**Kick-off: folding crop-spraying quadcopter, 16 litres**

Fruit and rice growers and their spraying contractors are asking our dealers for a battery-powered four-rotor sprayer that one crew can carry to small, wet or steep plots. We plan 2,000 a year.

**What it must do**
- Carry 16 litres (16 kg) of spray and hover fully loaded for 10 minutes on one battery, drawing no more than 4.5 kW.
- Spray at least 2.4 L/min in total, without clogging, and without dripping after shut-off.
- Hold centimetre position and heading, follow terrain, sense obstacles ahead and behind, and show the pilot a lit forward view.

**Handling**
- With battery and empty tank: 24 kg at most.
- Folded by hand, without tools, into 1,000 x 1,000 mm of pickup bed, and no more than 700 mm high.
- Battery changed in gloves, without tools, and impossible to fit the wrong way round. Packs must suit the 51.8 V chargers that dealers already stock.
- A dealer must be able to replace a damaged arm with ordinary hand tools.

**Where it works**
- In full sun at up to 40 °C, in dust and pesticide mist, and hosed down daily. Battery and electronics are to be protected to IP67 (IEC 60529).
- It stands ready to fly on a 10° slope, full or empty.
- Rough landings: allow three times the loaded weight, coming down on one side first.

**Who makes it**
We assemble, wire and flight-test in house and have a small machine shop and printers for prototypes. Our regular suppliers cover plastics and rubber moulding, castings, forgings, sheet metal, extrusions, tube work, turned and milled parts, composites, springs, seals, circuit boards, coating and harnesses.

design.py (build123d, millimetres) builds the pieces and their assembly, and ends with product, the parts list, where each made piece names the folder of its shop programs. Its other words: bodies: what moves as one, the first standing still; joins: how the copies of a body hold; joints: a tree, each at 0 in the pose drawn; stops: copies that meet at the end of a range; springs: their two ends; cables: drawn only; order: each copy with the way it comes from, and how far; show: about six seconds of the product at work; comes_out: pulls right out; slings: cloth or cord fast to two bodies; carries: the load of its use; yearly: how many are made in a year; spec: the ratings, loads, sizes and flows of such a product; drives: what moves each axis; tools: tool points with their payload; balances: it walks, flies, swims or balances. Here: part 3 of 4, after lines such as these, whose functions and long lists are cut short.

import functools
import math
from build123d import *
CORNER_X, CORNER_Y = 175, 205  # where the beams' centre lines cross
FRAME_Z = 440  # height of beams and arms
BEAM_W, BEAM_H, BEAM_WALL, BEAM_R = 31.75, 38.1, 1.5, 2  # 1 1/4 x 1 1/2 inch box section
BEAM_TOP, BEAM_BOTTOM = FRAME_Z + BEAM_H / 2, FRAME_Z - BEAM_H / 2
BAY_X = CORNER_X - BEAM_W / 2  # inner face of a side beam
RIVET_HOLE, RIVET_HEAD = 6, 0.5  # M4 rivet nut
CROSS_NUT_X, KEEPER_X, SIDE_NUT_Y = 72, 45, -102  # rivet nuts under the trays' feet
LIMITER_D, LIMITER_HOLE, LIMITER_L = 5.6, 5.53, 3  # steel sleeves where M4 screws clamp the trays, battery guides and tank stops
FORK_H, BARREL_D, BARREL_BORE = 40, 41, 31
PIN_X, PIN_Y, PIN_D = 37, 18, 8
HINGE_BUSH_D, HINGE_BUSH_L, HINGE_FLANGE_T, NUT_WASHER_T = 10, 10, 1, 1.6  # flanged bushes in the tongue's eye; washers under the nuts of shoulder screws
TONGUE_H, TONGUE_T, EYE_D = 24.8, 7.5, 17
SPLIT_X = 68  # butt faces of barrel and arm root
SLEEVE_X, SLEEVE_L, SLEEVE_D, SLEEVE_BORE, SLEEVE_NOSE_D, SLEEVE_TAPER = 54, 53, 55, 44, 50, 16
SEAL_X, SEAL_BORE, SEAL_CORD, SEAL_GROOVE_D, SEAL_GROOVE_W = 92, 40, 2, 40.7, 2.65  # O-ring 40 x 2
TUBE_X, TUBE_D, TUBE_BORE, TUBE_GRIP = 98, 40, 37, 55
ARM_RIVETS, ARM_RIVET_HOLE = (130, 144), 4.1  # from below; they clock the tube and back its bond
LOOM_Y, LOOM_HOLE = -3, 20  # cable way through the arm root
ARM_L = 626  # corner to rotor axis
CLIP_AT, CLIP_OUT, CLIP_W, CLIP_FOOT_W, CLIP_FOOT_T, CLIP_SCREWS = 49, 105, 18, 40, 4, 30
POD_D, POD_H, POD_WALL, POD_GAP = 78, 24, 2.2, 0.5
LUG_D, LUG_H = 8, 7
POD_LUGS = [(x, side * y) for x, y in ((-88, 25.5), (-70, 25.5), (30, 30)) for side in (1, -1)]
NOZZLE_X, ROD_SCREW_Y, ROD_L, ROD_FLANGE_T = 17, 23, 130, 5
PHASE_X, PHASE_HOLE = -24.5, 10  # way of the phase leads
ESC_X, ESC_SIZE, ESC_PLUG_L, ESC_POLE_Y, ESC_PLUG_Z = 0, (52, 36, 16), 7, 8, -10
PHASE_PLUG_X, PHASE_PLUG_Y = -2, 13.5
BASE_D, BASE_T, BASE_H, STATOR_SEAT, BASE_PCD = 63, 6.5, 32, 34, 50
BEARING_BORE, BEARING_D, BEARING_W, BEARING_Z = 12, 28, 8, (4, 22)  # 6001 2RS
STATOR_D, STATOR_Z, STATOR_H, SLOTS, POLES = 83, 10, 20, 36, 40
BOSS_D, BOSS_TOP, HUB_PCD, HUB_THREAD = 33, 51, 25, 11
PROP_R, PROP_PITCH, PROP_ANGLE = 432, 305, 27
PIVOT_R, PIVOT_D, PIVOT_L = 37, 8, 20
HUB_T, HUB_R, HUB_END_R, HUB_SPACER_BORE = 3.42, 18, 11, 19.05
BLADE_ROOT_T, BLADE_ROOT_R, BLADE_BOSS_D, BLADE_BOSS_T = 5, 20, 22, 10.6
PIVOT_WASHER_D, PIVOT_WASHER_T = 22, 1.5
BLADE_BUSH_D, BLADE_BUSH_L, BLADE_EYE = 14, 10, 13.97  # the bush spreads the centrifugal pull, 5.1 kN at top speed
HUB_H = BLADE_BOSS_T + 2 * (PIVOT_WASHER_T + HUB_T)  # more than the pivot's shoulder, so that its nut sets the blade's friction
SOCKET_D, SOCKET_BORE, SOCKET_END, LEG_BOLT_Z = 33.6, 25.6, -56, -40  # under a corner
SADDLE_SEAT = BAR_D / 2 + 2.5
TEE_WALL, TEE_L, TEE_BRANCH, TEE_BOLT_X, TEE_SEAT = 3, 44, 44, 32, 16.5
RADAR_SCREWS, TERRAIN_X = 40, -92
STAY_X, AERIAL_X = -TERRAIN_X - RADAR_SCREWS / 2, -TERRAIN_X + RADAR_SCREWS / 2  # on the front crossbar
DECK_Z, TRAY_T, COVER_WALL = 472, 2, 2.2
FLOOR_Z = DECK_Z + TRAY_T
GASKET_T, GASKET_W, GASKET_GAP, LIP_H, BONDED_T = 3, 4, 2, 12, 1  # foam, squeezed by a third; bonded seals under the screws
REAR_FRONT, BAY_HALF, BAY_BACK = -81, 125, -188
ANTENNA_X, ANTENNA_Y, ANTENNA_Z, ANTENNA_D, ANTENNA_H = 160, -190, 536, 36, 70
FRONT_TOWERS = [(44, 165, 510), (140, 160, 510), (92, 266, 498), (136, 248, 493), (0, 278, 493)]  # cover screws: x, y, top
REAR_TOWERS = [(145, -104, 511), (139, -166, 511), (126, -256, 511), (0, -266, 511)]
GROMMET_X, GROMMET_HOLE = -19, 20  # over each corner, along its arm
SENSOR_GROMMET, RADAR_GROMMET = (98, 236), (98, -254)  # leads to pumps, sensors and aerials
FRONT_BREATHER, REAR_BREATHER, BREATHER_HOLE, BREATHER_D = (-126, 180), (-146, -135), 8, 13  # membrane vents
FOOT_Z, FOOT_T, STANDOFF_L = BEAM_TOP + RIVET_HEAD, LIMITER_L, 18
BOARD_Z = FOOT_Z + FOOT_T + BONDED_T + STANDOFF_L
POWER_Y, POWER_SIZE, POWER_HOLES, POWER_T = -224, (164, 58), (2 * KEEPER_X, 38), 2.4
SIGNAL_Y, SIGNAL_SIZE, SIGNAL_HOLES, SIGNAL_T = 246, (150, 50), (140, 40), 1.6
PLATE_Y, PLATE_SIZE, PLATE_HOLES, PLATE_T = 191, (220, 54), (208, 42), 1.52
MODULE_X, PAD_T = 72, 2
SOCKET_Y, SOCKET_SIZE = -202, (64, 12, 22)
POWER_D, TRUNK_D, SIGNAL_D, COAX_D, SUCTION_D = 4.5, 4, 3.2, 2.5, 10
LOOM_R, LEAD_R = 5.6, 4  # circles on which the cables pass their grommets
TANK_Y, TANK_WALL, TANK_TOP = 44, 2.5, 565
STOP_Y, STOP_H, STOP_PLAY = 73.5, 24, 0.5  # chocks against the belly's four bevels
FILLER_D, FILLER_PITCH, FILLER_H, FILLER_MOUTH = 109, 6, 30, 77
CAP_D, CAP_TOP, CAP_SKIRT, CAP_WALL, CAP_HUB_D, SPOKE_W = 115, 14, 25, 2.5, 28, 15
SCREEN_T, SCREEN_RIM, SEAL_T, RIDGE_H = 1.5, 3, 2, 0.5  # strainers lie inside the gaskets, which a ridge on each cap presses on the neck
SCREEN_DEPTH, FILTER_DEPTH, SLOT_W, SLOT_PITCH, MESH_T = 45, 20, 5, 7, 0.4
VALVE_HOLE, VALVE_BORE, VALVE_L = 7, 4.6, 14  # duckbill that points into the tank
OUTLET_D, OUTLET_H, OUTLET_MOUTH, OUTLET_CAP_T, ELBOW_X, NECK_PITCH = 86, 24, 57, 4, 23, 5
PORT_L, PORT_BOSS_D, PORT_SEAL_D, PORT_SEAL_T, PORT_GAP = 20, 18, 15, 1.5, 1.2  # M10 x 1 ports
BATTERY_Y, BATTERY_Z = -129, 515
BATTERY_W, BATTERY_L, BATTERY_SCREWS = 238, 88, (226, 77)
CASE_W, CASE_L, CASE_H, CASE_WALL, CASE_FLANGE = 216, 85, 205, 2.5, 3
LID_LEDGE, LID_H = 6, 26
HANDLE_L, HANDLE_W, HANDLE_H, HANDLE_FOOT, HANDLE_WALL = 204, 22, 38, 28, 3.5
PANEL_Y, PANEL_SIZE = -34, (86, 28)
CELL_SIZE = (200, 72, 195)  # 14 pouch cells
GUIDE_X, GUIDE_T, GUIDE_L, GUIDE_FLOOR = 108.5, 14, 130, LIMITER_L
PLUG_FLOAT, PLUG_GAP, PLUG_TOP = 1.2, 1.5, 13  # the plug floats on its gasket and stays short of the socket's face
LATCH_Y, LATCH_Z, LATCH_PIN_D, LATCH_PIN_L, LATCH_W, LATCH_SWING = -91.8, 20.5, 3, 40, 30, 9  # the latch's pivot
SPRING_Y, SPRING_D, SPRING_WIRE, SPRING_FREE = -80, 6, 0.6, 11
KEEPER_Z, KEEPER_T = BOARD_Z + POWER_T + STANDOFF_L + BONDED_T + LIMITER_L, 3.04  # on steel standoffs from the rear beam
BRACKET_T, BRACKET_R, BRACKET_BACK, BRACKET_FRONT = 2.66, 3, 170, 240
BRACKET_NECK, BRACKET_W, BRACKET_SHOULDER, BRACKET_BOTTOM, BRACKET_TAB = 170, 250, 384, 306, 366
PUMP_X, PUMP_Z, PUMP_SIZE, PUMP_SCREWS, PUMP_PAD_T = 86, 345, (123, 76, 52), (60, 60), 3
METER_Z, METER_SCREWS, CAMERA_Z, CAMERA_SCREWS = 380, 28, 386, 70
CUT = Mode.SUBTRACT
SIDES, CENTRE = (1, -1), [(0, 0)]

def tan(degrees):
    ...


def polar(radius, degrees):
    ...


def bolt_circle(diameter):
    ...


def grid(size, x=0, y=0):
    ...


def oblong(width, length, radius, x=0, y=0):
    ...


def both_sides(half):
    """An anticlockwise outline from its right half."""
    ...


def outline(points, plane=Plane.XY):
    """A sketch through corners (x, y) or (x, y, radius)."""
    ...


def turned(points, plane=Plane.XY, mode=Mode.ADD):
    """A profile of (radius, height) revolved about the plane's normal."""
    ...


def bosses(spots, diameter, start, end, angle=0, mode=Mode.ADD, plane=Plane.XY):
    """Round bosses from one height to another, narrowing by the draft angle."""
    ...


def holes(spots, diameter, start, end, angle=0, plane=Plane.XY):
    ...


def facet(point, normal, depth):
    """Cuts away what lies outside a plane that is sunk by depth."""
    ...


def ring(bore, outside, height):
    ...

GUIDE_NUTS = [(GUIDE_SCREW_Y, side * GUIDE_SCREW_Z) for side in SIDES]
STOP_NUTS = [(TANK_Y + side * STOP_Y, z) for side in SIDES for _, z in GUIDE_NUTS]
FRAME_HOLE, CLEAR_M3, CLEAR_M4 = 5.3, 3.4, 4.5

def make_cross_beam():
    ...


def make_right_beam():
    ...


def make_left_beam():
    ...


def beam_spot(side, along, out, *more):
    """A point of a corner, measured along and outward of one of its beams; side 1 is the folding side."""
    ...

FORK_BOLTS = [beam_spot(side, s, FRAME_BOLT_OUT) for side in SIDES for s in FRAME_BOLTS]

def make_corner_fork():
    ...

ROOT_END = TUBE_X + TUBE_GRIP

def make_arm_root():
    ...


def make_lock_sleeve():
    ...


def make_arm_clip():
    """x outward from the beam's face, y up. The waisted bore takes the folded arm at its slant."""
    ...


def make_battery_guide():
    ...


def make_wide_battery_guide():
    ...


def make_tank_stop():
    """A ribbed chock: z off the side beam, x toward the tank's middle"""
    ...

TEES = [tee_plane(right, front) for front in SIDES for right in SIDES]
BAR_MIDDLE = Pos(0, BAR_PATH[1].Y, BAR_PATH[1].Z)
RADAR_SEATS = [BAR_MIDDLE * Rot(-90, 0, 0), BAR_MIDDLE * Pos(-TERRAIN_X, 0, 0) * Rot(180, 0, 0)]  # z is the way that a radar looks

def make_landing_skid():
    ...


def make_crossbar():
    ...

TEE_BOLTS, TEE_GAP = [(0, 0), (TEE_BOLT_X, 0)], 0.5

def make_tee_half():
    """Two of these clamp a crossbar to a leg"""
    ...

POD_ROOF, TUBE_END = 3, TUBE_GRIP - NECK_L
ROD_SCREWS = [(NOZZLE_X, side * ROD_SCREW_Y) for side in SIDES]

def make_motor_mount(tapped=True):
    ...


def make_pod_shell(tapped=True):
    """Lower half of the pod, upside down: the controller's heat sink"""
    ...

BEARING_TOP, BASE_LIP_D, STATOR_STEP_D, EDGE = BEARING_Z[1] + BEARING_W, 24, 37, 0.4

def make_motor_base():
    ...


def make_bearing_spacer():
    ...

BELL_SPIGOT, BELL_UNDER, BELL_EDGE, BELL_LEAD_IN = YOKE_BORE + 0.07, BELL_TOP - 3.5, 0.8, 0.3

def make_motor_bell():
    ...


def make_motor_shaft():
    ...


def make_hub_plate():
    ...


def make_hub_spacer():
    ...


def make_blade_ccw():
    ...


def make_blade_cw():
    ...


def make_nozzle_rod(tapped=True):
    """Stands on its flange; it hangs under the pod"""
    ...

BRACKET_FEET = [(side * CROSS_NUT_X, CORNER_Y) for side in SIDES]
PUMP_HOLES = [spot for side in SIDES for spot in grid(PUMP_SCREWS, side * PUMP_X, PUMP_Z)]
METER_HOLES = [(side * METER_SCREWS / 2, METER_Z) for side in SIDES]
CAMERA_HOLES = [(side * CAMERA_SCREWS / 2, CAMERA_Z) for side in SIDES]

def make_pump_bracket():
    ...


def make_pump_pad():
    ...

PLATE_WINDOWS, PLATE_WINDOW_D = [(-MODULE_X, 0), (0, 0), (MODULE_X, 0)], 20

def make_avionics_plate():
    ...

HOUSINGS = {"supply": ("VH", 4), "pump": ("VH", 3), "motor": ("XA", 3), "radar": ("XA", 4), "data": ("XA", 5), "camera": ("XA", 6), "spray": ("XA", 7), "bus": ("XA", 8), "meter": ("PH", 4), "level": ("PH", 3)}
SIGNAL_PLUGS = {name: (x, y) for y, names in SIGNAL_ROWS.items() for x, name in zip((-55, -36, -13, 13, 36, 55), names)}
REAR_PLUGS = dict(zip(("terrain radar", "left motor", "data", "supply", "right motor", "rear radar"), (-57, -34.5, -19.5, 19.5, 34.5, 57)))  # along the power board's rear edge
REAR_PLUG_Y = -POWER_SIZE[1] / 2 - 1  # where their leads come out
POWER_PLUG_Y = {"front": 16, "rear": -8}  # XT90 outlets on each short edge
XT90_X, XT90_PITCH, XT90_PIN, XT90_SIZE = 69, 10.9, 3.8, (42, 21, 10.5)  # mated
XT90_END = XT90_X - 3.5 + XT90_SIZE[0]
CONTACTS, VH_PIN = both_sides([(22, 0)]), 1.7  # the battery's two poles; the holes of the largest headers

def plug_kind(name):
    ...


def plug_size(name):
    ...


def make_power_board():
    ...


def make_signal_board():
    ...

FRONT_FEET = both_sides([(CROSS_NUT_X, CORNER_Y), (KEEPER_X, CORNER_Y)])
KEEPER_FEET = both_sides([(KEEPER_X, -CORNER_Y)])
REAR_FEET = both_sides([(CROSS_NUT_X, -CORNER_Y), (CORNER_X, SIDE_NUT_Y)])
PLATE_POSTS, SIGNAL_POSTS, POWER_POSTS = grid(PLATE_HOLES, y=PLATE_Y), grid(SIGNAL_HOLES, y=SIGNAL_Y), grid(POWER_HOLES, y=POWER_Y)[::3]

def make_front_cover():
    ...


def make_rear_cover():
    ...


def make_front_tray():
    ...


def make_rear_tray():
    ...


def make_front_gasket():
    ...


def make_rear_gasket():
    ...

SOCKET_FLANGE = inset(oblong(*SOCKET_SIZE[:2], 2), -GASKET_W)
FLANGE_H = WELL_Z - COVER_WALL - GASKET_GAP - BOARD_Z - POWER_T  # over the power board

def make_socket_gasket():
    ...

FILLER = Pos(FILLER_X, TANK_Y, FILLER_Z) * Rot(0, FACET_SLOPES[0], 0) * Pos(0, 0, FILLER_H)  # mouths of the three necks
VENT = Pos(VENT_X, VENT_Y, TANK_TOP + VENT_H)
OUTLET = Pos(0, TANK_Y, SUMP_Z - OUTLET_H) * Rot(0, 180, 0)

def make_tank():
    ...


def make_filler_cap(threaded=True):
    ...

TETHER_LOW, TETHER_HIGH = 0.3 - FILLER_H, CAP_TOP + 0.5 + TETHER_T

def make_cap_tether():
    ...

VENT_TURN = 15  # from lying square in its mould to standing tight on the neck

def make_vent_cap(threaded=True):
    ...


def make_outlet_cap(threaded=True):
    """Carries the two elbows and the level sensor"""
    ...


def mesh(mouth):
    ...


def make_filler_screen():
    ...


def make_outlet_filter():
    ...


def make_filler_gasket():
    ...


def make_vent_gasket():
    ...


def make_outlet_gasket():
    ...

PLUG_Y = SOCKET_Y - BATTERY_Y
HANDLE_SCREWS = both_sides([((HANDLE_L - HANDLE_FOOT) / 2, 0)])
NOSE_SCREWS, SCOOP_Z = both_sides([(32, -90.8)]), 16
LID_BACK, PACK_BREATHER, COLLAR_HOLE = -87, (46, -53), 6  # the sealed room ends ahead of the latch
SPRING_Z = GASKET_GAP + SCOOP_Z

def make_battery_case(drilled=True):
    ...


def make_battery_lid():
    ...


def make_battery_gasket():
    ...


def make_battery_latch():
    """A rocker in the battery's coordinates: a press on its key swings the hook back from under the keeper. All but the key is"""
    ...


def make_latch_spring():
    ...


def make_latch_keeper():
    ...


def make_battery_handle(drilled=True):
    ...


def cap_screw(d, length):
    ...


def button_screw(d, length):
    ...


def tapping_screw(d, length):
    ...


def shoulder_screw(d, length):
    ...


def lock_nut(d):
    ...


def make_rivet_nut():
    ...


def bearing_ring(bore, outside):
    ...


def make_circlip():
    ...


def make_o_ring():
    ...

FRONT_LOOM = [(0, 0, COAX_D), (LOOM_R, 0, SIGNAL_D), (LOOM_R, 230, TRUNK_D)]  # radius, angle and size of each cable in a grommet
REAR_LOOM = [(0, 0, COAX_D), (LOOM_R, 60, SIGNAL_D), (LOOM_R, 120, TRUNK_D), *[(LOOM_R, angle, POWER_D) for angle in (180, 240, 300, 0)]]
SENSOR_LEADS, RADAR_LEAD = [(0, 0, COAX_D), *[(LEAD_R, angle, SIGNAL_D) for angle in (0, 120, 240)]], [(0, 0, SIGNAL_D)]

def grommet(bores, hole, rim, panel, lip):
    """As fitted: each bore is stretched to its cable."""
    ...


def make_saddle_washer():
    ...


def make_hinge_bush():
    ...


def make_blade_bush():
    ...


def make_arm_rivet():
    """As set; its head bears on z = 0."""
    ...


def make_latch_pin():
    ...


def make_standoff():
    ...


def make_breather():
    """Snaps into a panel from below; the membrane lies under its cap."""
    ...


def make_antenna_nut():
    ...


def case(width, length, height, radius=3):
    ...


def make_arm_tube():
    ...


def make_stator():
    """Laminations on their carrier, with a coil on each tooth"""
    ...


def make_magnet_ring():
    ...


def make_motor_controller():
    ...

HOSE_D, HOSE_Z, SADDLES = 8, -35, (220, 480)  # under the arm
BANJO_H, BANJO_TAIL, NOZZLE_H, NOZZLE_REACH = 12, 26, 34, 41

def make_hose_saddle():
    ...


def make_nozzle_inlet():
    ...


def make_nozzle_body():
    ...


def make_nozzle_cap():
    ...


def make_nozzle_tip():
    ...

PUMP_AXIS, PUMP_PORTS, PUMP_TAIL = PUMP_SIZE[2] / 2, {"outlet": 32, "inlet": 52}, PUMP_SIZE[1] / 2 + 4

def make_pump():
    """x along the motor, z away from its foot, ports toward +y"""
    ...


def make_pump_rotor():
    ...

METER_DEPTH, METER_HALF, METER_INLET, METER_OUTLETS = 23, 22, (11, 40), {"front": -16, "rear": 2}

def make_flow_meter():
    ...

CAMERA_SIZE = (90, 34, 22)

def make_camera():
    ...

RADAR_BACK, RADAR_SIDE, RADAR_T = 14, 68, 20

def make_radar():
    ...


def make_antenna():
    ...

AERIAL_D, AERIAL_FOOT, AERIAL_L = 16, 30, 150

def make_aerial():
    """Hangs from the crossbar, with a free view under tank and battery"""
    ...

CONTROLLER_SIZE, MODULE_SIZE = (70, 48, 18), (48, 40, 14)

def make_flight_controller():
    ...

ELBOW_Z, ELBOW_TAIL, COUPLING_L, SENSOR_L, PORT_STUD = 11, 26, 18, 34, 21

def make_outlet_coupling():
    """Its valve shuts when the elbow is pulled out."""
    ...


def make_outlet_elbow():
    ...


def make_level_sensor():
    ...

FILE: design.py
def make_vent_valve():
    """The tank's vacuum opens its lips, as drawn; liquid presses them shut."""
    neck, bore, tip = VALVE_HOLE / 2, VALVE_BORE / 2, CAP_WALL - VALVE_L
    with BuildPart() as passage:
        bosses(CENTRE, VALVE_BORE, tip, CAP_WALL + 2)
        for side in SIDES:
            facet((side * 0.5, 0, tip), (side, 0, -0.3), 0)
    with BuildPart() as valve:
        turned([(0, tip), (neck, tip), (neck, -1.6), (neck + 0.7, 0), (neck, 0), (neck, CAP_WALL), (5, CAP_WALL), (bore + 1.5, CAP_WALL + 1.5), (0, CAP_WALL + 1.5)])
        for side in SIDES:
            facet((side * 1.1, 0, tip), (side, 0, -0.3), 0)
        add(passage.part, mode=CUT)
    return valve.part


BMS_SIZE = (150, 44, 16)
MATE_Z = BOARD_Z + POWER_T + SOCKET_SIZE[2] + PLUG_GAP - BATTERY_Z  # the plug's face
CONTACT_D, CONTACT_L = 7, 13


def make_battery_socket():
    tip = SOCKET_SIZE[2] + CONTACT_L
    with BuildPart() as socket:
        add(case(*SOCKET_SIZE, 2))
        extrude(outline(SOCKET_FLANGE, Plane.XY.offset(FLANGE_H)), 2, (0, 0, -1))
        bosses(CONTACTS, CONTACT_D, SOCKET_SIZE[2], tip - 3)
        bosses(CONTACTS, CONTACT_D, tip - 3, tip, 30)
    return socket.part


def make_battery_plug():
    """Origin over the socket, at the level of the case's rim."""
    with BuildPart() as plug:
        extrude(outline(oblong(*SOCKET_SIZE[:2], 2), Plane.XY.offset(MATE_Z)), PLUG_TOP - MATE_Z, (0, 0, 1))
        extrude(outline(SOCKET_FLANGE, Plane.XY.offset(GASKET_GAP)), 2, (0, 0, 1))
        holes(CONTACTS, CONTACT_D, MATE_Z, MATE_Z + CONTACT_L + 1)
        holes(CONTACTS, CONTACT_D + 2, MATE_Z, MATE_Z + 2, 30)
    return plug.part


def make_battery_panel():
    with BuildPart() as panel:
        add(case(*PANEL_SIZE, 1, 6))
        bosses([(27, 0)], 19, 1, 2.5, 40)
        bosses([(x, 0) for x in range(-32, 5, 12)], 4, 1, 1.3)
    return panel.part


def connector(name, lying=False):
    """A header with its plug; a lying one has its lead's end at the origin."""
    length, width, height = plug_size(name)
    with BuildPart() as mated:
        extrude(outline(oblong(length, height, 0.5, y=height / 2) if lying else oblong(length, width, 0.5)), width if lying else height, (0, 0, 1))
    return mated.part


# ---------------------------------------------------------------- places

FLIP = Rot(180, 0, 0)
ARM_NAMES = ("front right", "front left", "rear left", "rear right")
HANDS = (1, -1, 1, -1)  # 1 turns anticlockwise, seen from above
CORNERS = [Pos(x * CORNER_X, y * CORNER_Y, FRAME_Z) * Rot(0, 0, 45 + 90 * k) for k, (x, y) in enumerate(((1, 1), (-1, 1), (-1, -1), (1, -1)))]
PINS = [corner * Pos(PIN_X, PIN_Y, 0) for corner in CORNERS]
CLIPS = [CORNERS[(k + 1) % 4] * Plane(beam_spot(-1, CLIP_AT, BEAM_W / 2, 0), (1, -1, 0), (-1, -1, 0)).location for k in range(4)]  # clip k catches arm k
PODS = [corner * Pos(ARM_L, 0, 0) for corner in CORNERS]
MOTORS = [pod * Pos(0, 0, POD_H) for pod in PODS]
ROTORS = [motor * Rot(0, 0, -hand * (45 + PROP_ANGLE)) for motor, hand in zip(MOTORS, HANDS)]
HUBS = [rotor * Pos(0, 0, BOSS_TOP) for rotor in ROTORS]
BLADES = [hub * Rot(0, 0, angle) * Pos(PIVOT_R, 0, HUB_H / 2) for hub in HUBS for angle in (0, 180)]
RODS = [pod * FLIP * Pos(NOZZLE_X, 0, POD_H) for pod in PODS]
NOZZLES = [rod * Pos(0, 0, ROD_L + BANJO_H) for rod in RODS]
ENDS = (Rot(0, 0, 0), Rot(0, 0, 180))
RADARS = [RADAR_SEATS[0], ENDS[1] * RADAR_SEATS[0], ENDS[1] * RADAR_SEATS[1]]
PUMP_PADS = [Pos(side * PUMP_X, BRACKET_BACK + BRACKET_T, PUMP_Z) * Rot(-90, 0, 0) for side in SIDES]
PUMPS = [pad * Pos(0, 0, 0.85 * PUMP_PAD_T) for pad in PUMP_PADS]
METER = Plane((0, BRACKET_BACK, METER_Z), (-1, 0, 0), (0, -1, 0)).location
CAMERA = Pos(0, BRACKET_FRONT, CAMERA_Z) * Rot(-90, 0, 0)
BATTERY = Pos(0, BATTERY_Y, BATTERY_Z)
LID = BATTERY * Pos(0, 0, GASKET_GAP)
PLATE = Pos(0, PLATE_Y, BOARD_Z + PLATE_T)
POWER, SIGNAL = Pos(0, POWER_Y, BOARD_Z + POWER_T), Pos(0, SIGNAL_Y, BOARD_Z + SIGNAL_T)
PROBE = OUTLET * Pos(0, 0, SEAL_T + PORT_L + PORT_GAP)
COUPLINGS = [PROBE * Pos(-side * ELBOW_X, 0, 0) for side in SIDES]
ELBOWS = [coupling * Pos(0, 0, COUPLING_L) for coupling in COUPLINGS]
AERIALS, STAYS = ([BAR_MIDDLE * Pos(side * x, 0, 0) * FLIP for side in SIDES] for x in (AERIAL_X, STAY_X))
CELL_Z = CASE_WALL - CASE_H
BOLT_SPOTS = [corner * Pos(x, y, 0) for corner in CORNERS for x, y in FORK_BOLTS]
LEG_BOLTS = [corner * Pos(0, 0, LEG_BOLT_Z) * Rot(0, 90, 0) for corner in CORNERS]
GUIDE_SEATS, STOP_SEATS = ([Pos(side * BAY_X, y, FRAME_Z + z) * Rot(0, -90 * side, 0) for side in SIDES for y, z in nuts] for nuts in (GUIDE_NUTS, STOP_NUTS))
TRAY_SEATS = [Pos(x, y, BEAM_TOP) for x, y in FRONT_FEET + REAR_FEET]
KEEPER_SEATS = [Pos(x, y, BEAM_TOP) for x, y in KEEPER_FEET]
STOPS = [Plane((side * (BAY_X - RIVET_HEAD), TANK_Y + end * STOP_Y, FRAME_Z), (0, -end, 0), (-side, 0, 0)).location for side in SIDES for end in SIDES]
LIMITERS = [seat * Pos(0, 0, RIVET_HEAD) for seat in GUIDE_SEATS + STOP_SEATS + TRAY_SEATS + KEEPER_SEATS] + [Pos(x, y, KEEPER_Z - LIMITER_L) for x, y in KEEPER_FEET]
BREATHERS = [Pos(*FRONT_BREATHER, DECK_Z), Pos(*REAR_BREATHER, DECK_Z), BATTERY * Pos(*PACK_BREATHER, -TRAY_T)]
BRACKET_SEATS = [Pos(x, y, BEAM_BOTTOM) * FLIP for x, y in BRACKET_FEET]
COVER_SEATS = [Pos(x, y, z - TRAY_T) * FLIP for x, y, z in both_sides(FRONT_TOWERS) + both_sides(REAR_TOWERS)]
SIDE_BEAM = (-1, 1, -1, 1)  # on which side of each corner its side beam lies
UPRIGHT = {1: Location(), -1: Pos(0, 0, TRAY_T) * FLIP}  # a grommet is turned over for the other side
LOOM_SEATS = [corner * Pos(GROMMET_X, 0, DECK_Z - FRAME_Z) * UPRIGHT[side] for corner, side in zip(CORNERS, SIDE_BEAM)]
LEAD_SEATS = [Pos(side * x, y, DECK_Z) * turn * UPRIGHT[side] for x, y in (SENSOR_GROMMET, RADAR_GROMMET) for side, turn in zip(SIDES, ENDS)]


def on_arm(x):
    return [corner * Pos(x, 0, 0) * Rot(0, 90, 0) for corner in CORNERS]


def at(place, x=0, y=0, z=0):
    return (place * Pos(x, y, z)).position


def way(place, x=0, y=0, z=0):
    return at(place, x, y, z) - at(place)


def fold_angle(k):
    """How far arm k swings until its tube lies in the clip."""
    reach = at(PINS[k].inverse() * CLIPS[k], CLIP_OUT - BEAM_W / 2)
    return round(math.degrees(math.atan2(reach.Y, reach.X) + math.asin(PIN_Y / reach.length)), 2)


if __name__ == "__main__":
    fork, root, sleeve, tube, clip, cross_beam, guide = make_corner_fork(), make_arm_root(), make_lock_sleeve(), make_arm_tube(), make_arm_clip(), make_cross_beam(), make_battery_guide()
    leg, crossbar, tee, mount, shell, rod = make_landing_skid(), make_crossbar(), make_tee_half(), make_motor_mount(), make_pod_shell(), make_nozzle_rod()
    base, spacer, bell, shaft, stator, magnets = make_motor_base(), make_bearing_spacer(), make_motor_bell(), make_motor_shaft(), make_stator(), make_magnet_ring()
    outer_race, inner_race, circlip, esc = bearing_ring(17.5, BEARING_D), bearing_ring(BEARING_BORE, 17.1), make_circlip(), make_motor_controller()
    hub_plate, hub_spacer, blade_ccw, blade_cw = make_hub_plate(), make_hub_spacer(), make_blade_ccw(), make_blade_cw()
    banjo, nozzle, nozzle_cap, tip, saddle = make_nozzle_inlet(), make_nozzle_body(), make_nozzle_cap(), make_nozzle_tip(), make_hose_saddle()
    pump, pump_rotor, pump_pad, radar, antenna, antenna_nut, elbow = make_pump(), make_pump_rotor(), make_pump_pad(), make_radar(), make_antenna(), make_antenna_nut(), make_outlet_elbow()
    rivet_nut, saddle_washer, o_ring, stop, module_pad = make_rivet_nut(), make_saddle_washer(), make_o_ring(), make_tank_stop(), case(44, 36, PAD_T)
    front_loom_grommet, rear_loom_grommet, sensor_grommet, radar_grommet = (grommet(bores, GROMMET_HOLE, 25, TRAY_T, 2) for bores in (FRONT_LOOM, REAR_LOOM, SENSOR_LEADS, RADAR_LEAD))
    phase_grommet = grommet([(0, 0, 8.2)], PHASE_HOLE, 11.2, POD_ROOF + BASE_T, 1)
    tray_seal, cover_seal, port_seal = ring(4.9, 8.6, BONDED_T), ring(3.1, 6.4, BONDED_T), ring(10, PORT_SEAL_D, PORT_SEAL_T)
    power_plug, motor_plug, pump_plug, rear_motor_plug, rear_radar_plug = case(*XT90_SIZE, 1), connector("motor"), connector("pump"), connector("motor", True), connector("radar", True)
    limiter, standoff, breather, aerial, coupling, socket_gasket = ring(CLEAR_M4, LIMITER_D, LIMITER_L), make_standoff(), make_breather(), make_aerial(), make_outlet_coupling(), make_socket_gasket()

    arm_rivet, hinge_bush, blade_bush, wave_spring = make_arm_rivet(), make_hinge_bush(), make_blade_bush(), ring(12.6, 17, BELL_UNDER - BEARING_TOP)
    hinge_grommet = grommet([(0, 0, LOOM_HOLE - 3)], LOOM_HOLE + 0.6, LOOM_HOLE + 2.8, 4, 1.5)
    hinge_pin, blade_pin = shoulder_screw(PIN_D, FORK_H), shoulder_screw(PIVOT_D, PIVOT_L)
    blade_washer, nut_washer = ring(8.4, PIVOT_WASHER_D, PIVOT_WASHER_T), ring(6.4, 12, NUT_WASHER_T)
    m3x12, m3x14, m3x30, m4x10, m4x14 = cap_screw(3, 12), cap_screw(3, 14), cap_screw(3, 30), cap_screw(4, 10), cap_screw(4, 14)
    m4x12, m4x30, m4x35, m4x40, m5x45 = button_screw(4, 12), button_screw(4, 30), button_screw(4, 35), button_screw(4, 40), button_screw(5, 45)
    nut4, nut5, nut6, tapping, tapping_short, tapping_long = lock_nut(4), lock_nut(5), lock_nut(6), tapping_screw(2.9, 9.5), tapping_screw(2.9, 8), tapping_screw(2.9, 13)
    assembly = Compound(children=[
        *[end * Pos(0, -CORNER_Y, FRAME_Z) * cross_beam for end in ENDS[::-1]],  # Cross beam
        Pos(CORNER_X, 0, FRAME_Z) * Rot(0, 0, 90) * make_right_beam(),  # Right beam-1
        Pos(-CORNER_X, 0, FRAME_Z) * Rot(0, 0, -90) * make_left_beam(),  # Left beam-1
        *[corner * fork for corner in CORNERS],  # Corner fork
        *[spot * Pos(0, 0, BEAM_H / 2) * m5x45 for spot in BOLT_SPOTS],  # Frame bolt
        *[spot * FLIP * Pos(0, 0, BEAM_H / 2) * nut5 for spot in BOLT_SPOTS],  # Frame nut
        *[seat * rivet_nut for seat in TRAY_SEATS + KEEPER_SEATS + BRACKET_SEATS + GUIDE_SEATS + STOP_SEATS],  # Rivet nut
        *[place * clip for place in CLIPS],  # Arm clip
        *[place * Pos(CLIP_FOOT_T - 0.1, 0, side * CLIP_SCREWS / 2) * Rot(0, 90, 0) * m4x12 for place in CLIPS for side in SIDES],  # Clip screw
        Pos(0, BATTERY_Y, 0) * make_battery_guide(),  # Battery guide-1
        Pos(0, BATTERY_Y, 0) * ENDS[1] * make_wide_battery_guide(),  # Wide battery guide-1
        *[place * limiter for place in LIMITERS],  # Compression limiter
        *[seat * Pos(0, 0, RIVET_HEAD + GUIDE_FLOOR) * m4x14 for seat in GUIDE_SEATS],  # Guide screw
        *[place * stop for place in STOPS],  # Tank stop
        *[seat * Pos(0, 0, RIVET_HEAD + LIMITER_L) * m4x14 for seat in STOP_SEATS],  # Stop screw
        *[end * leg for end in ENDS],  # Landing skid
        *[end * crossbar for end in ENDS],  # Crossbar
        *[plane.location * Rot(angle, 0, 0) * tee for plane in TEES for angle in (0, 180)],  # Tee half
        *[plane.location * Pos(x, y, TEE_SEAT) * m4x40 for plane in TEES for x, y in TEE_BOLTS],  # Tee bolt
        *[plane.location * FLIP * Pos(x, y, TEE_SEAT) * nut4 for plane in TEES for x, y in TEE_BOLTS],  # Tee nut
        *[place * Pos(0, 0, SOCKET_D / 2) * m4x40 for place in LEG_BOLTS],  # Skid bolt
        *[place * FLIP * Pos(0, 0, SOCKET_D / 2) * nut4 for place in LEG_BOLTS],  # Skid nut
        *[pin * FLIP * Pos(0, 0, -FORK_H / 2) * hinge_pin for pin in PINS],  # Hinge pin
        *[pin * Pos(0, 0, FORK_H / 2) * nut_washer for pin in PINS],  # Hinge nut washer
        *[pin * Pos(0, 0, FORK_H / 2 + NUT_WASHER_T) * nut6 for pin in PINS],  # Hinge nut
        *[pin * Rot(angle, 0, 0) * Pos(0, 0, TONGUE_H / 2) * hinge_bush for pin in PINS for angle in (0, 180)],  # Hinge bush
        *[corner * root for corner in CORNERS],  # Arm root
        *[place * o_ring for place in on_arm(SEAL_X + SEAL_GROOVE_W / 2)],  # Sleeve O-ring
        *[place * sleeve for place in on_arm(SLEEVE_X)],  # Lock sleeve
        *[place * tube for place in on_arm(TUBE_X)],  # Arm tube
        *[corner * Pos(x, 0, -TUBE_D / 2) * FLIP * arm_rivet for corner in CORNERS for x in ARM_RIVETS],  # Arm rivet
        *[place * Pos(0, LOOM_Y, 0) * hinge_grommet for place in on_arm(SPLIT_X)],  # Hinge grommet
        *[corner * Pos(x, 0, 0) * saddle for corner in CORNERS for x in SADDLES],  # Hose saddle
        *[pod * mount for pod in PODS],  # Motor mount
        *[pod * FLIP * shell for pod in PODS],  # Pod shell
        *[pod * FLIP * Pos(x, y, LUG_H) * m3x14 for pod in PODS for x, y in POD_LUGS],  # Pod screw
        *[pod * Pos(ESC_X, 0, POD_ROOF - POD_H) * esc for pod in PODS],  # Speed controller
        *[motor * base for motor in MOTORS],  # Motor base
        *[motor * Pos(x, y, -POD_ROOF) * FLIP * m4x10 for motor in MOTORS for x, y in bolt_circle(BASE_PCD)],  # Motor screw
        *[motor * Pos(PHASE_X, 0, -POD_ROOF) * phase_grommet for motor in MOTORS],  # Phase grommet
        *[motor * Pos(0, 0, STATOR_Z) * stator for motor in MOTORS],  # Stator
        *[motor * Pos(0, 0, z) * outer_race for motor in MOTORS for z in BEARING_Z],  # Bearing outer ring
        *[rotor * Pos(0, 0, z) * inner_race for rotor in ROTORS for z in BEARING_Z],  # Bearing inner ring
        *[motor * Pos(0, 0, BEARING_Z[0] + BEARING_W) * spacer for motor in MOTORS],  # Bearing spacer
        *[rotor * shaft for rotor in ROTORS],  # Motor shaft
        *[rotor * Pos(0, 0, BEARING_Z[0] - 1.05) * circlip for rotor in ROTORS],  # Circlip
        *[rotor * bell for rotor in ROTORS],  # Motor bell
        *[rotor * Pos(0, 0, BEARING_TOP) * wave_spring for rotor in ROTORS],  # Preload washer
        *[rotor * magnets for rotor in ROTORS],  # Magnet ring
        *[hub * Pos(0, 0, z) * hub_plate for hub in HUBS for z in (0, HUB_H - HUB_T)],  # Hub plate
        *[hub * Pos(0, 0, HUB_T) * hub_spacer for hub in HUBS],  # Hub spacer
        *[hub * Pos(x, y, HUB_H) * m3x30 for hub in HUBS for x, y in bolt_circle(HUB_PCD)],  # Hub screw
        *[place * blade_ccw for place in BLADES[0:2] + BLADES[4:6]],  # Propeller blade CCW
        *[place * blade_cw for place in BLADES[2:4] + BLADES[6:8]],  # Propeller blade CW
        *[place * Pos(0, 0, -BLADE_BUSH_L / 2) * blade_bush for place in BLADES],  # Blade bush
        *[place * Rot(angle, 0, 0) * Pos(0, 0, BLADE_BOSS_T / 2) * blade_washer for place in BLADES for angle in (180, 0)],  # Pivot washer
        *[place * Pos(0, 0, HUB_H / 2 - PIVOT_L) * blade_pin for place in BLADES],  # Pivot screw
        *[place * FLIP * Pos(0, 0, HUB_H / 2) * nut_washer for place in BLADES],  # Pivot nut washer
        *[place * FLIP * Pos(0, 0, HUB_H / 2 + NUT_WASHER_T) * nut6 for place in BLADES],  # Pivot nut
        *[place * rod for place in RODS],  # Nozzle rod
        *[place * Pos(0, y, ROD_FLANGE_T) * m3x12 for place in RODS for _, y in ROD_SCREWS],  # Rod screw
        *[place * Pos(0, 0, ROD_L) * banjo for place in RODS],  # Nozzle inlet
        *[place * Rot(0, 0, -45 * hand) * nozzle for place, hand in zip(NOZZLES, HANDS)],  # Nozzle body
        *[place * Pos(0, 0, NOZZLE_H) * tip for place in NOZZLES],  # Nozzle tip
        *[place * Pos(0, 0, NOZZLE_H) * Rot(0, 0, 45 * hand) * nozzle_cap for place, hand in zip(NOZZLES, HANDS)],  # Nozzle cap
        Location() * make_front_tray(),  # Front tray-1
        Location() * make_rear_tray(),  # Rear tray-1
        *[seat * Pos(0, 0, RIVET_HEAD + FOOT_T) * tray_seal for seat in TRAY_SEATS + KEEPER_SEATS],  # Tray seal
        *[place * breather for place in BREATHERS],  # Breather vent
        *[seat * Pos(0, 0, RIVET_HEAD + FOOT_T + BONDED_T) * m4x14 for seat in TRAY_SEATS],  # Tray screw
        *[place * front_loom_grommet for place in LOOM_SEATS[:2]],  # Front loom grommet
        *[place * rear_loom_grommet for place in LOOM_SEATS[2:]],  # Rear loom grommet
        *[place * sensor_grommet for place in LEAD_SEATS[:2]],  # Sensor grommet
        *[place * radar_grommet for place in LEAD_SEATS[2:]],  # Radar grommet
        Pos(0, 0, FLOOR_Z) * make_front_gasket(),  # Front gasket-1
        Pos(0, 0, FLOOR_Z) * make_rear_gasket(),  # Rear gasket-1
        Location() * make_front_cover(),  # Front cover-1
        Location() * make_rear_cover(),  # Rear cover-1
        *[seat * cover_seal for seat in COVER_SEATS],  # Cover seal
        *[seat * Pos(0, 0, BONDED_T) * tapping_long for seat in COVER_SEATS],  # Cover screw
        *[Pos(x, y, z) * standoff for z in (BOARD_Z - STANDOFF_L, BOARD_Z + POWER_T) for x, y in KEEPER_FEET],  # Standoff
        *[Pos(x, y, KEEPER_Z - LIMITER_L - BONDED_T) * tray_seal for x, y in KEEPER_FEET],  # Keeper seal
        Pos(0, 0, KEEPER_Z) * make_latch_keeper(),  # Latch keeper-1
        *[Pos(x, y, KEEPER_Z + KEEPER_T) * m4x12 for x, y in KEEPER_FEET],  # Keeper screw
        *[Pos(side * ANTENNA_X, ANTENNA_Y, ANTENNA_Z) * antenna for side in SIDES],  # RTK antenna
        *[Pos(side * ANTENNA_X, ANTENNA_Y, ANTENNA_Z - COVER_WALL) * FLIP * antenna_nut for side in SIDES],  # Antenna nut
        PLATE * Pos(0, 0, -PLATE_T) * make_avionics_plate(),  # Avionics plate-1
        *[PLATE * Pos(x, y, 0) * module_pad for x, y in PLATE_WINDOWS],  # Damping pad
        PLATE * Pos(0, 0, PAD_T) * make_flight_controller(),  # Flight controller-1
        PLATE * Pos(-MODULE_X, 0, PAD_T) * case(*MODULE_SIZE),  # RTK receiver-1
        PLATE * Pos(MODULE_X, 0, PAD_T) * case(*MODULE_SIZE),  # Radio-1
        SIGNAL * Pos(0, 0, -SIGNAL_T) * make_signal_board(),  # Signal board-1
        *[SIGNAL * Pos(*SIGNAL_PLUGS[f"{hand} motor"]) * motor_plug for hand in ("right", "left")],  # Motor connector
        *[SIGNAL * Pos(*SIGNAL_PLUGS[f"{hand} pump"]) * pump_plug for hand in ("right", "left")],  # Pump connector
        SIGNAL * Pos(*SIGNAL_PLUGS["supply"]) * connector("supply"),  # Supply connector-1
        SIGNAL * Pos(*SIGNAL_PLUGS["radar"]) * connector("radar"),  # Radar connector-1
        SIGNAL * Pos(*SIGNAL_PLUGS["data"]) * connector("data"),  # Data connector-1
        SIGNAL * Pos(*SIGNAL_PLUGS["camera"]) * connector("camera"),  # Camera connector-1
        SIGNAL * Pos(*SIGNAL_PLUGS["spray"]) * connector("spray"),  # Spray connector-1
        SIGNAL * Pos(*SIGNAL_PLUGS["bus"]) * connector("bus"),  # Bus connector-1
        SIGNAL * Pos(*SIGNAL_PLUGS["meter"]) * connector("meter"),  # Meter connector-1
        SIGNAL * Pos(*SIGNAL_PLUGS["level"]) * connector("level"),  # Level connector-1
        POWER * Pos(0, 0, -POWER_T) * make_power_board(),  # Power board-1
        *[POWER * Pos(side * REAR_PLUGS["right motor"], REAR_PLUG_Y) * rear_motor_plug for side in SIDES],  # Rear motor connector
        *[POWER * Pos(side * REAR_PLUGS["rear radar"], REAR_PLUG_Y) * rear_radar_plug for side in SIDES],  # Rear radar connector
        POWER * Pos(REAR_PLUGS["data"], REAR_PLUG_Y) * connector("data", True),  # Rear data connector-1
        POWER * Pos(REAR_PLUGS["supply"], REAR_PLUG_Y) * connector("supply", True),  # Rear supply connector-1
        *[POWER * Pos(side * (XT90_END - XT90_SIZE[0] / 2), y, 0) * power_plug for side in SIDES for y in POWER_PLUG_Y.values()],  # Power connector
        POWER * Pos(0, SOCKET_Y - POWER_Y, 0) * make_battery_socket(),  # Battery socket-1
        *[place * socket_gasket for place in (POWER * Pos(0, SOCKET_Y - POWER_Y, FLANGE_H), BATTERY * Pos(0, PLUG_Y, 0))],  # Socket gasket
        *[Pos(x, y, BOARD_Z + t) * tapping_short for posts, t in ((PLATE_POSTS, PLATE_T), (SIGNAL_POSTS, SIGNAL_T), (POWER_POSTS, POWER_T)) for x, y in posts],  # Board screw
        Location() * make_pump_bracket(),  # Pump bracket-1
        *[seat * Pos(0, 0, RIVET_HEAD + BRACKET_T) * m4x14 for seat in BRACKET_SEATS],  # Bracket screw
        *[place * turn * saddle_washer for turn in (FLIP, Location()) for place in STAYS],  # Stay washer
        *[place * FLIP * Pos(0, 0, SADDLE_SEAT + BRACKET_T) * m4x35 for place in STAYS],  # Stay bolt
        *[place * Pos(0, 0, SADDLE_SEAT) * nut4 for place in STAYS],  # Stay nut
        *[place * aerial for place in AERIALS],  # Radio aerial
        *[place * FLIP * saddle_washer for place in AERIALS],  # Aerial washer
        *[place * FLIP * Pos(0, 0, SADDLE_SEAT) * m4x30 for place in AERIALS],  # Aerial screw
        *[place * pump_pad for place in PUMP_PADS],  # Pump pad
        *[place * pump for place in PUMPS],  # Pump
        *[place * Pos(0, 0, PUMP_AXIS) * pump_rotor for place in PUMPS],  # Pump eccentric
        *[Pos(x, BRACKET_BACK, z) * Rot(90, 0, 0) * m4x12 for x, z in PUMP_HOLES],  # Pump screw
        METER * make_flow_meter(),  # Flow meter-1
        *[Pos(x, BRACKET_BACK + BRACKET_T, z) * Rot(-90, 0, 0) * m4x10 for x, z in METER_HOLES],  # Meter screw
        CAMERA * make_camera(),  # Camera-1
        *[Pos(x, BRACKET_FRONT - BRACKET_T, z) * Rot(90, 0, 0) * m4x10 for x, z in CAMERA_HOLES],  # Camera screw
        *[place * radar for place in RADARS],  # Radar
        *[place * FLIP * Pos(side * RADAR_SCREWS / 2, 0, 0) * saddle_washer for place in RADARS for side in SIDES],  # Saddle washer
        *[place * FLIP * Pos(side * RADAR_SCREWS / 2, 0, SADDLE_SEAT) * m4x30 for place in RADARS for side in SIDES],  # Radar screw
        Location() * make_tank(),  # Tank-1
        FILLER * make_filler_screen(),  # Filler screen-1
        FILLER * Pos(0, 0, SCREEN_T - SCREEN_DEPTH) * mesh(FILLER_MOUTH),  # Filler mesh-1
        FILLER * make_filler_gasket(),  # Filler gasket-1
        FILLER * make_filler_cap(),  # Filler cap-1
        FILLER * make_cap_tether(),  # Cap tether-1
        FILLER * Pos(0, 0, TETHER_HIGH) * tapping,  # Tether screw-1
        VENT * Rot(0, 0, VENT_TURN) * make_vent_cap(),  # Vent cap-1
        VENT * make_vent_gasket(),  # Vent gasket-1
        VENT * Pos(0, 0, SEAL_T) * make_vent_valve(),  # Vent valve-1
        OUTLET * make_outlet_filter(),  # Outlet filter-1
        OUTLET * Pos(0, 0, SCREEN_T - FILTER_DEPTH) * mesh(OUTLET_MOUTH),  # Filter mesh-1
        OUTLET * make_outlet_gasket(),  # Outlet gasket-1
        OUTLET * make_outlet_cap(),  # Outlet cap-1
        *[place * coupling for place in COUPLINGS],  # Outlet coupling
        *[place * elbow for place in ELBOWS],  # Outlet elbow
        PROBE * make_level_sensor(),  # Level sensor-1
        *[place * Pos(0, 0, -PORT_GAP) * port_seal for place in (*COUPLINGS, PROBE)],  # Port seal
        BATTERY * make_battery_case(),  # Battery case-1
        BATTERY * Pos(0, 0, CELL_Z) * case(*CELL_SIZE),  # Cell stack-1
        BATTERY * Pos(0, 0, CELL_Z + CELL_SIZE[2]) * case(*BMS_SIZE),  # Battery management-1
        BATTERY * make_battery_gasket(),  # Battery gasket-1
        LID * make_battery_lid(),  # Battery lid-1
        *[LID * Pos(x, y, z) * tapping_long for spots, z in ((grid(BATTERY_SCREWS), LID_LEDGE), (NOSE_SCREWS, SCOOP_Z)) for x, y in spots],  # Lid screw
        BATTERY * Pos(0, PLUG_Y, 0) * make_battery_plug(),  # Battery plug-1
        BATTERY * make_battery_latch(),  # Battery latch-1
        BATTERY * Pos(0, LATCH_Y, LATCH_Z) * Rot(0, 90, 0) * Pos(0, 0, -LATCH_PIN_L / 2) * make_latch_pin(),  # Latch pin-1
        BATTERY * Pos(0, SPRING_Y, SPRING_Z) * make_latch_spring(),  # Latch spring-1
        LID * Pos(0, PANEL_Y, LID_H) * make_battery_panel(),  # Battery panel-1
        LID * Pos(0, 0, LID_H) * make_battery_handle(),  # Battery handle-1
        *[LID * Pos(x, y, LID_H - CASE_WALL) * FLIP * tray_seal for x, y in HANDLE_SCREWS],  # Handle seal
        *[LID * Pos(x, y, LID_H - CASE_WALL - BONDED_T) * FLIP * m4x14 for x, y in HANDLE_SCREWS],  # Handle screw
        *[LID * Pos(x, y, LID_H + HANDLE_WALL) * nut4 for x, y in HANDLE_SCREWS],  # Handle nut
    ])


# ---------------------------------------------------------------- cables and hoses

RED, BLACK, CLEAR = "red rubber", "black rubber", "#d9dedb plastic"
LANE = -1.7  # the looms' line inside a side beam, from its middle
LOOM_Z = BOARD_Z + 17  # height of the looms under the covers


def run(diameter, finish, *stretches):
    """A cable through the corners of its route, given body by body, with a bend of 3.3 diameters at each."""
    route = [(body, Vector(point)) for body, *points in stretches for point in points]
    ways = [(b - a).normalized() for (_, a), (_, b) in zip(route, route[1:])]
    through = [[*route[0], ways[0]]]
    for (body, corner), before, after in zip(route[1:], ways, ways[1:]):
        reach = max(3.3 * diameter * tan(before.get_angle(after) / 2), 2)
        through += [[body, corner - before * reach, before], [body, corner + after * reach, after]]
    return {"d": diameter, "finish": finish, "through": through + [[*route[-1], ways[-1]]]}


def level(point, z):
    return Vector(point.X, point.Y, z)


def drop(k, angle, top, bottom, radius=LOOM_R):
    """Down through the grommet over corner k; angle counts from the arm toward the side beam."""
    x, y = polar(radius, angle * SIDE_BEAM[k])
    return [level(at(CORNERS[k], GROMMET_X + x, y), z) for z in (top, FRAME_Z + bottom)]


def lane(k, z):
    return at(CORNERS[k], *beam_spot(SIDE_BEAM[k], 33, LANE, z))


def along_arm(k, z, y):
    """From the barrel past the hinge, with slack in the tube, to the speed controller."""
    corner, end = CORNERS[k], ARM_L + ESC_X - ESC_SIZE[0] / 2 - ESC_PLUG_L
    waves = [at(corner, x, 11 * (-1) ** n, z) for n, x in enumerate(range(200, 530, 40))]
    return [("frame", at(corner, 16, -6, z)), (f"{ARM_NAMES[k]} arm", at(corner, SPLIT_X + 12, -5, z), at(corner, ROOT_END + 10, -5, z), *waves, at(corner, end - 26, y, ESC_PLUG_Z), at(corner, end, y, ESC_PLUG_Z))]


def signal_end(name, rise=12):
    """Straight up out of a connector of the signal board."""
    return [at(SIGNAL, *SIGNAL_PLUGS[name], plug_size(name)[2] + z) for z in (0, rise)]


def rear_end(name, side, z):
    """Out of a connector on the power board's rear edge, and along the back wall."""
    start, bend = (at(POWER, REAR_PLUGS[name], REAR_PLUG_Y - y, 3) for y in (0, 14))
    return [start, bend, Vector(side * 88, bend.Y + 1, z)]


def to_plug(x):
    """From the management module to the battery's plug, with a bow that lets the plug float."""
    return [at(BATTERY, x, -BMS_SIZE[1] / 2, 4.5), at(BATTERY, x, PLUG_Y + 28, 12), at(BATTERY, x, PLUG_Y + SOCKET_SIZE[1] / 2, 8.5)]


def harness():
    looms = []
    for side, hand, front, rear in ((1, "right", 0, 3), (-1, "left", 1, 2)):
        for pole, finish in ((1, RED), (-1, BLACK)):
            outlet = {end: [at(POWER, side * (XT90_END + x), y - XT90_PITCH / 2 * pole * side, XT90_SIZE[2] / 2) for x in (0, 12)] for end, y in POWER_PLUG_Y.items()}
            looms.append(run(POWER_D, finish, ("frame", *outlet["rear"], *drop(rear, -30 + 30 * pole, LOOM_Z, 5 * pole)), *along_arm(rear, 5 * pole, ESC_POLE_Y * pole)))
            height = 2.5 * pole - 8
            looms.append(run(POWER_D, finish, ("frame", *outlet["front"], *drop(rear, 210 + 30 * pole, LOOM_Z, height), lane(rear, height), lane(front, height), at(CORNERS[front], -6, 3 * SIDE_BEAM[front], 3.5 * pole - 3)),
                             *along_arm(front, 5 * pole, ESC_POLE_Y * pole)))
        looms.append(run(SIGNAL_D, BLACK, ("frame", *rear_end(f"{hand} motor", side, LOOM_Z - 7), *drop(rear, 60, LOOM_Z + 4, 0)), *along_arm(rear, 0, 0)))
        looms.append(run(SIGNAL_D, BLACK, ("frame", *signal_end(f"{hand} motor", 12), (side * 110, 218, LOOM_Z + 10), *drop(front, 0, LOOM_Z - 4, 0)), *along_arm(front, 0, 0)))
        trunk = "supply" if side > 0 else "data"
        looms.append(run(TRUNK_D, BLACK, ("frame", *rear_end(trunk, side, LOOM_Z - 1), *drop(rear, 120, LOOM_Z + 8, 1), lane(rear, 0), lane(front, 0), *drop(front, 230, LOOM_Z - 3, 0)[::-1], *signal_end(trunk, 15.5)[::-1])))
        coax = [(side * ANTENNA_X, ANTENNA_Y, z) for z in (ANTENNA_Z - 4, ANTENNA_Z - 22)] + [*drop(rear, 0, LOOM_Z - 10, 5, 0), lane(rear, 5), lane(front, 5), *drop(front, 0, LOOM_Z - 8, 5, 0)[::-1]]
        receiver = at(PLATE, -MODULE_X, 0, PAD_T + MODULE_SIZE[2] / 2)
        coax += [(105, PLATE_Y, LOOM_Z + 15), level(receiver, LOOM_Z + 15), receiver + (0, 0, MODULE_SIZE[2] / 2)] if side > 0 else [receiver - (MODULE_SIZE[0] / 2, 0, 0)]
        looms.append(run(COAX_D, BLACK, ("frame", *coax)))
        looms.append(run(SIGNAL_D, BLACK, ("frame", at(PLATE, side * CONTROLLER_SIZE[0] / 2, 0, 9), at(PLATE, side * (MODULE_X - MODULE_SIZE[0] / 2), 0, 9))))
        link = signal_end("spray" if side > 0 else "bus", 24)
        looms.append(run(SIGNAL_D, BLACK, ("frame", *link, *[(side * 9, PLATE_Y + 12, z) for z in (link[1].Z, at(PLATE).Z + PAD_T + CONTROLLER_SIZE[2] + 4)])))
        tab = at(BATTERY, side * (CELL_SIZE[0] / 2 - 14), side * (CELL_SIZE[1] / 2 - 2.5), CELL_Z + CELL_SIZE[2])  # of the first or the last pouch
        terminal = level(at(BATTERY, side * BMS_SIZE[0] / 2, side * 10), tab.Z + BMS_SIZE[2] / 2)
        looms.append(run(2, RED if side > 0 else BLACK, ("frame", tab, level(tab, terminal.Z), terminal)))  # sleeved copper strap, 20 x 2
        looms.append(run(7, RED if side > 0 else BLACK, ("frame", *to_plug(side * CONTACTS[0][0]))))
    looms.append(run(SIGNAL_D, BLACK, ("frame", *to_plug(8))))  # the pack's CAN lead
    looms.append(run(1.5, BLACK, ("frame", *[at(BATTERY, 0, y, z) for y, z in ((PANEL_Y + 6, GASKET_GAP + LID_H), (PANEL_Y + 6, 4), (-BMS_SIZE[1] / 2, 4))])))
    top = CELL_Z + CELL_SIZE[2]  # flat lead from the cell taps and the thermistor
    looms.append(run(1.5, BLACK, ("frame", *[at(BATTERY, 0, y, top + z) for y, z in ((CELL_SIZE[1] / 2 - 4, 0), (CELL_SIZE[1] / 2 - 4, BMS_SIZE[2] / 2), (BMS_SIZE[1] / 2, BMS_SIZE[2] / 2))])))
    for k, pod in enumerate(PODS):  # phase leads, with a loop that lets the pod be opened
        for n, (x, y) in enumerate(polar(2.3, angle) for angle in (180, 300, 60)):
            loop = [(PHASE_PLUG_X, PHASE_PLUG_Y), (22, PHASE_PLUG_Y), (22, -15.5), (PHASE_X + x, y)]
            looms.append(run(3.5, BLACK, (f"{ARM_NAMES[k]} arm", *[at(pod, *spot, 4 * n - 2) for spot in loop], at(pod, *loop[-1], POD_H + STATOR_Z + STATOR_H / 2))))
    return looms


def sensor_leads():
    gx, gy = SENSOR_GROMMET

    def from_front(name, side, angle, rise, z):
        x, y = polar(LEAD_R, angle)
        start = signal_end(name, rise)
        return [*start, Vector(side * (gx + x), gy + y, start[1].Z), Vector(side * (gx + x), gy + y, z)]

    routes = [[*from_front(f"{hand} pump", side, 120, 11.5, PUMP_Z + 60), at(place, -12, -55, PUMP_AXIS), at(place, -12, -22, PUMP_AXIS)] for side, hand, place in zip(SIDES, ("right", "left"), PUMPS)]
    routes.append([*from_front("camera", 1, 240, 14, CAMERA_Z), at(CAMERA, 65, 0, 10), at(CAMERA, CAMERA_SIZE[0] / 2, 0, 10)])
    routes.append([*from_front("radar", 1, 0, 11, at(RADARS[0]).Z), at(RADARS[0], RADAR_SIDE / 2, 0, RADAR_BACK + 6)])
    routes.append([*from_front("meter", -1, 240, 11, BRACKET_BOTTOM - 8), level(at(METER, 0, 0, 3), BRACKET_BOTTOM - 8) + (0, 60, 0), level(at(METER, 0, 0, 3), BRACKET_BOTTOM - 8), at(METER, 0, 26, 3)])
    stem = at(PROBE, z=SENSOR_L)
    routes.append([*from_front("level", -1, 0, 14, stem.Z - 16), stem + (0, 70, -16), stem - (0, 0, 16), stem])
    rx, ry = RADAR_GROMMET
    rear, terrain = at(RADARS[1], -RADAR_SIDE / 2, 0, RADAR_BACK + 6), Vector(-gx, -gy, at(BAR_MIDDLE).Z - RADAR_BACK)
    for name, side, end in (("rear radar", 1, [(rx, ry, rear.Z), rear]), ("terrain radar", -1, [(-rx, ry, BEAM_BOTTOM), terrain + (0, 0, 60), terrain])):
        start, bend, _ = rear_end(name, side, 0)
        routes.append([start, bend, (side * (rx - 18), bend.Y, bend.Z + 2), (side * rx, ry, bend.Z + 3), *end])
    ports = [at(PLATE, MODULE_X + side * 14, MODULE_SIZE[1] / 2, PAD_T + MODULE_SIZE[2] / 2) for side in SIDES]
    feeders = []
    for side, port, aerial in zip(SIDES, ports, AERIALS):
        foot, turn = at(aerial, z=AERIAL_FOOT - 5), port + (0, 8.5, 0)
        low, across = Vector(side * gx, gy, foot.Z), [Vector(-ports[0].X, turn.Y, turn.Z)] * (side < 0)
        feeders.append(run(COAX_D, BLACK, ("frame", port, turn, *across, level(low, port.Z), low, foot + (low - foot).normalized() * AERIAL_D / 2)))
    return [run(SIGNAL_D, BLACK, ("frame", *route)) for route in routes] + feeders

def hoses():
    lines = []
    for side, pump, elbow in zip(SIDES, PUMPS, ELBOWS):
        tail, inlet, outlet = at(elbow, 0, ELBOW_TAIL, ELBOW_Z), *(at(pump, PUMP_PORTS[port], PUMP_TAIL, PUMP_AXIS) for port in ("inlet", "outlet"))
        meter = at(METER, -side * METER_INLET[0], METER_INLET[1], METER_DEPTH / 2)
        lines.append(run(SUCTION_D, CLEAR, ("frame", tail, tail + (0, 60, 0), level(inlet, tail.Z + 15), inlet)))
        low = outlet.Z - 34
        round_stay = [(outlet.X - 18, meter.Y - 8, low)] * (outlet.X > STAY_X)
        lines.append(run(HOSE_D, CLEAR, ("frame", outlet, level(outlet, low), *round_stay, level(meter, low), meter)))
    for k, (side, end) in enumerate(((1, "front"), (-1, "front"), (-1, "rear"), (1, "rear"))):
        corner, start = CORNERS[k], at(METER, -side * (METER_HALF + 14), METER_OUTLETS[end], METER_DEPTH / 2)
        under = BEAM_BOTTOM - 22
        if end == "front":
            lead = [start + (side * 15, 0, 0), (side * (120 if side > 0 else 145), start.Y, under - 2)]
        else:
            lead = [(side * CORNER_X, start.Y, start.Z), (side * CORNER_X, start.Y - 70, under), (side * CORNER_X, REAR_FRONT - 5, under)]
            lead += [] if side > 0 else [at(corner, -42, 20, under - FRAME_Z)]
        inlet = [at(RODS[k], -BANJO_TAIL - x, 0, ROD_L + BANJO_H / 2) for x in (40, 0)]
        lines.append(run(HOSE_D, BLACK, ("frame", start, *lead, at(corner, 0, 26, under - FRAME_Z)),
                         (f"{ARM_NAMES[k]} arm", at(corner, TUBE_X, 0, HOSE_Z - 2), at(corner, SADDLES[0] - 30, 0, HOSE_Z), at(corner, SADDLES[1] + 50, 0, HOSE_Z), *inlet)))
    return lines


# ---------------------------------------------------------------- bodies, joins and order of assembly

TOP, BOTTOM = (0, 0, 1), (0, 0, -1)


def copies(name, count=1, k=0):
    """The k-th set of count copies."""
    return [f"{name}-{k * count + n + 1}" for n in range(count)]


def one(name, k=0):
    return f"{name}-{k + 1}"


def blade_name(k, n):
    return one("Propeller blade CCW" if HANDS[k] > 0 else "Propeller blade CW", k // 2 * 2 + n)


def put(names, side=None, travel=60):
    return {"put": [names] if isinstance(names, str) else names, **({} if side is None else {"from": side, "travel": travel})}


def screw_on(name, mouth, pitch, travel=40):
    return {**put(name, way(mouth, z=1), travel), "lead": pitch, "at": at(mouth)}


def group(name, *steps):
    return {"group": name, "steps": steps}


ARM_PIECES = {"Arm root": 1, "Sleeve O-ring": 1, "Arm tube": 1, "Hose saddle": 2, "Arm rivet": 2, "Hinge bush": 2, "Hinge grommet": 1,
              "Motor mount": 1, "Pod shell": 1, "Pod screw": 6, "Speed controller": 1, "Motor base": 1, "Motor screw": 4, "Stator": 1, "Phase grommet": 1,
              "Bearing outer ring": 2, "Bearing spacer": 1, "Nozzle rod": 1, "Rod screw": 2, "Nozzle inlet": 1, "Nozzle body": 1, "Nozzle tip": 1, "Nozzle cap": 1}
ROTOR_PIECES = {"Motor shaft": 1, "Bearing inner ring": 2, "Circlip": 1, "Preload washer": 1, "Motor bell": 1, "Magnet ring": 1, "Hub plate": 2, "Hub spacer": 1, "Hub screw": 4, "Pivot washer": 4, "Pivot screw": 2, "Pivot nut washer": 2, "Pivot nut": 2}
RIVET_SEATS = TRAY_SEATS + KEEPER_SEATS + BRACKET_SEATS + GUIDE_SEATS + STOP_SEATS
PUMP_NAMES = ("right pump", "left pump")
LIMITER_HOSTS = [host for host, count in (("Battery guide-1", 2), ("Wide battery guide-1", 2), *((stop, 2) for stop in copies("Tank stop", 4)), ("Front tray-1", 4), ("Rear tray-1", 6), ("Rear cover-1", 2)) for _ in range(count)]
BREATHER_HOSTS = ("Front tray-1", "Rear tray-1", "Battery case-1")
FRONT_KINDS, REAR_KINDS = ([plug_kind(name) for name in plugs] for plugs in (SIGNAL_PLUGS, REAR_PLUGS))
FRONT_CONNECTORS = [copy for kind in HOUSINGS for copy in copies(f"{kind.title()} connector", FRONT_KINDS.count(kind))]
REAR_CONNECTORS = [copy for kind in HOUSINGS for copy in copies(f"Rear {kind} connector", REAR_KINDS.count(kind))] + [*copies("Power connector", 4), "Battery socket-1"]


def limiters(host):
    return [one("Compression limiter", n) for n, name in enumerate(LIMITER_HOSTS) if name == host]


def beam_at(point):
    return ("Right beam-1" if point.X > 0 else "Left beam-1") if abs(point.X) > CROSS_NUT_X + 1 else one("Cross beam", point.Y < 0)


def arm_bodies(k):
    name = ARM_NAMES[k]
    return {f"{name} arm": [copy for piece, count in ARM_PIECES.items() for copy in copies(piece, count, k)], f"{name} sleeve": [one("Lock sleeve", k)],
            f"{name} rotor": [copy for piece, count in ROTOR_PIECES.items() for copy in copies(piece, count, k)], **{f"{name} blade {n + 1}": [blade_name(k, n), one("Blade bush", 2 * k + n)] for n in range(2)}}
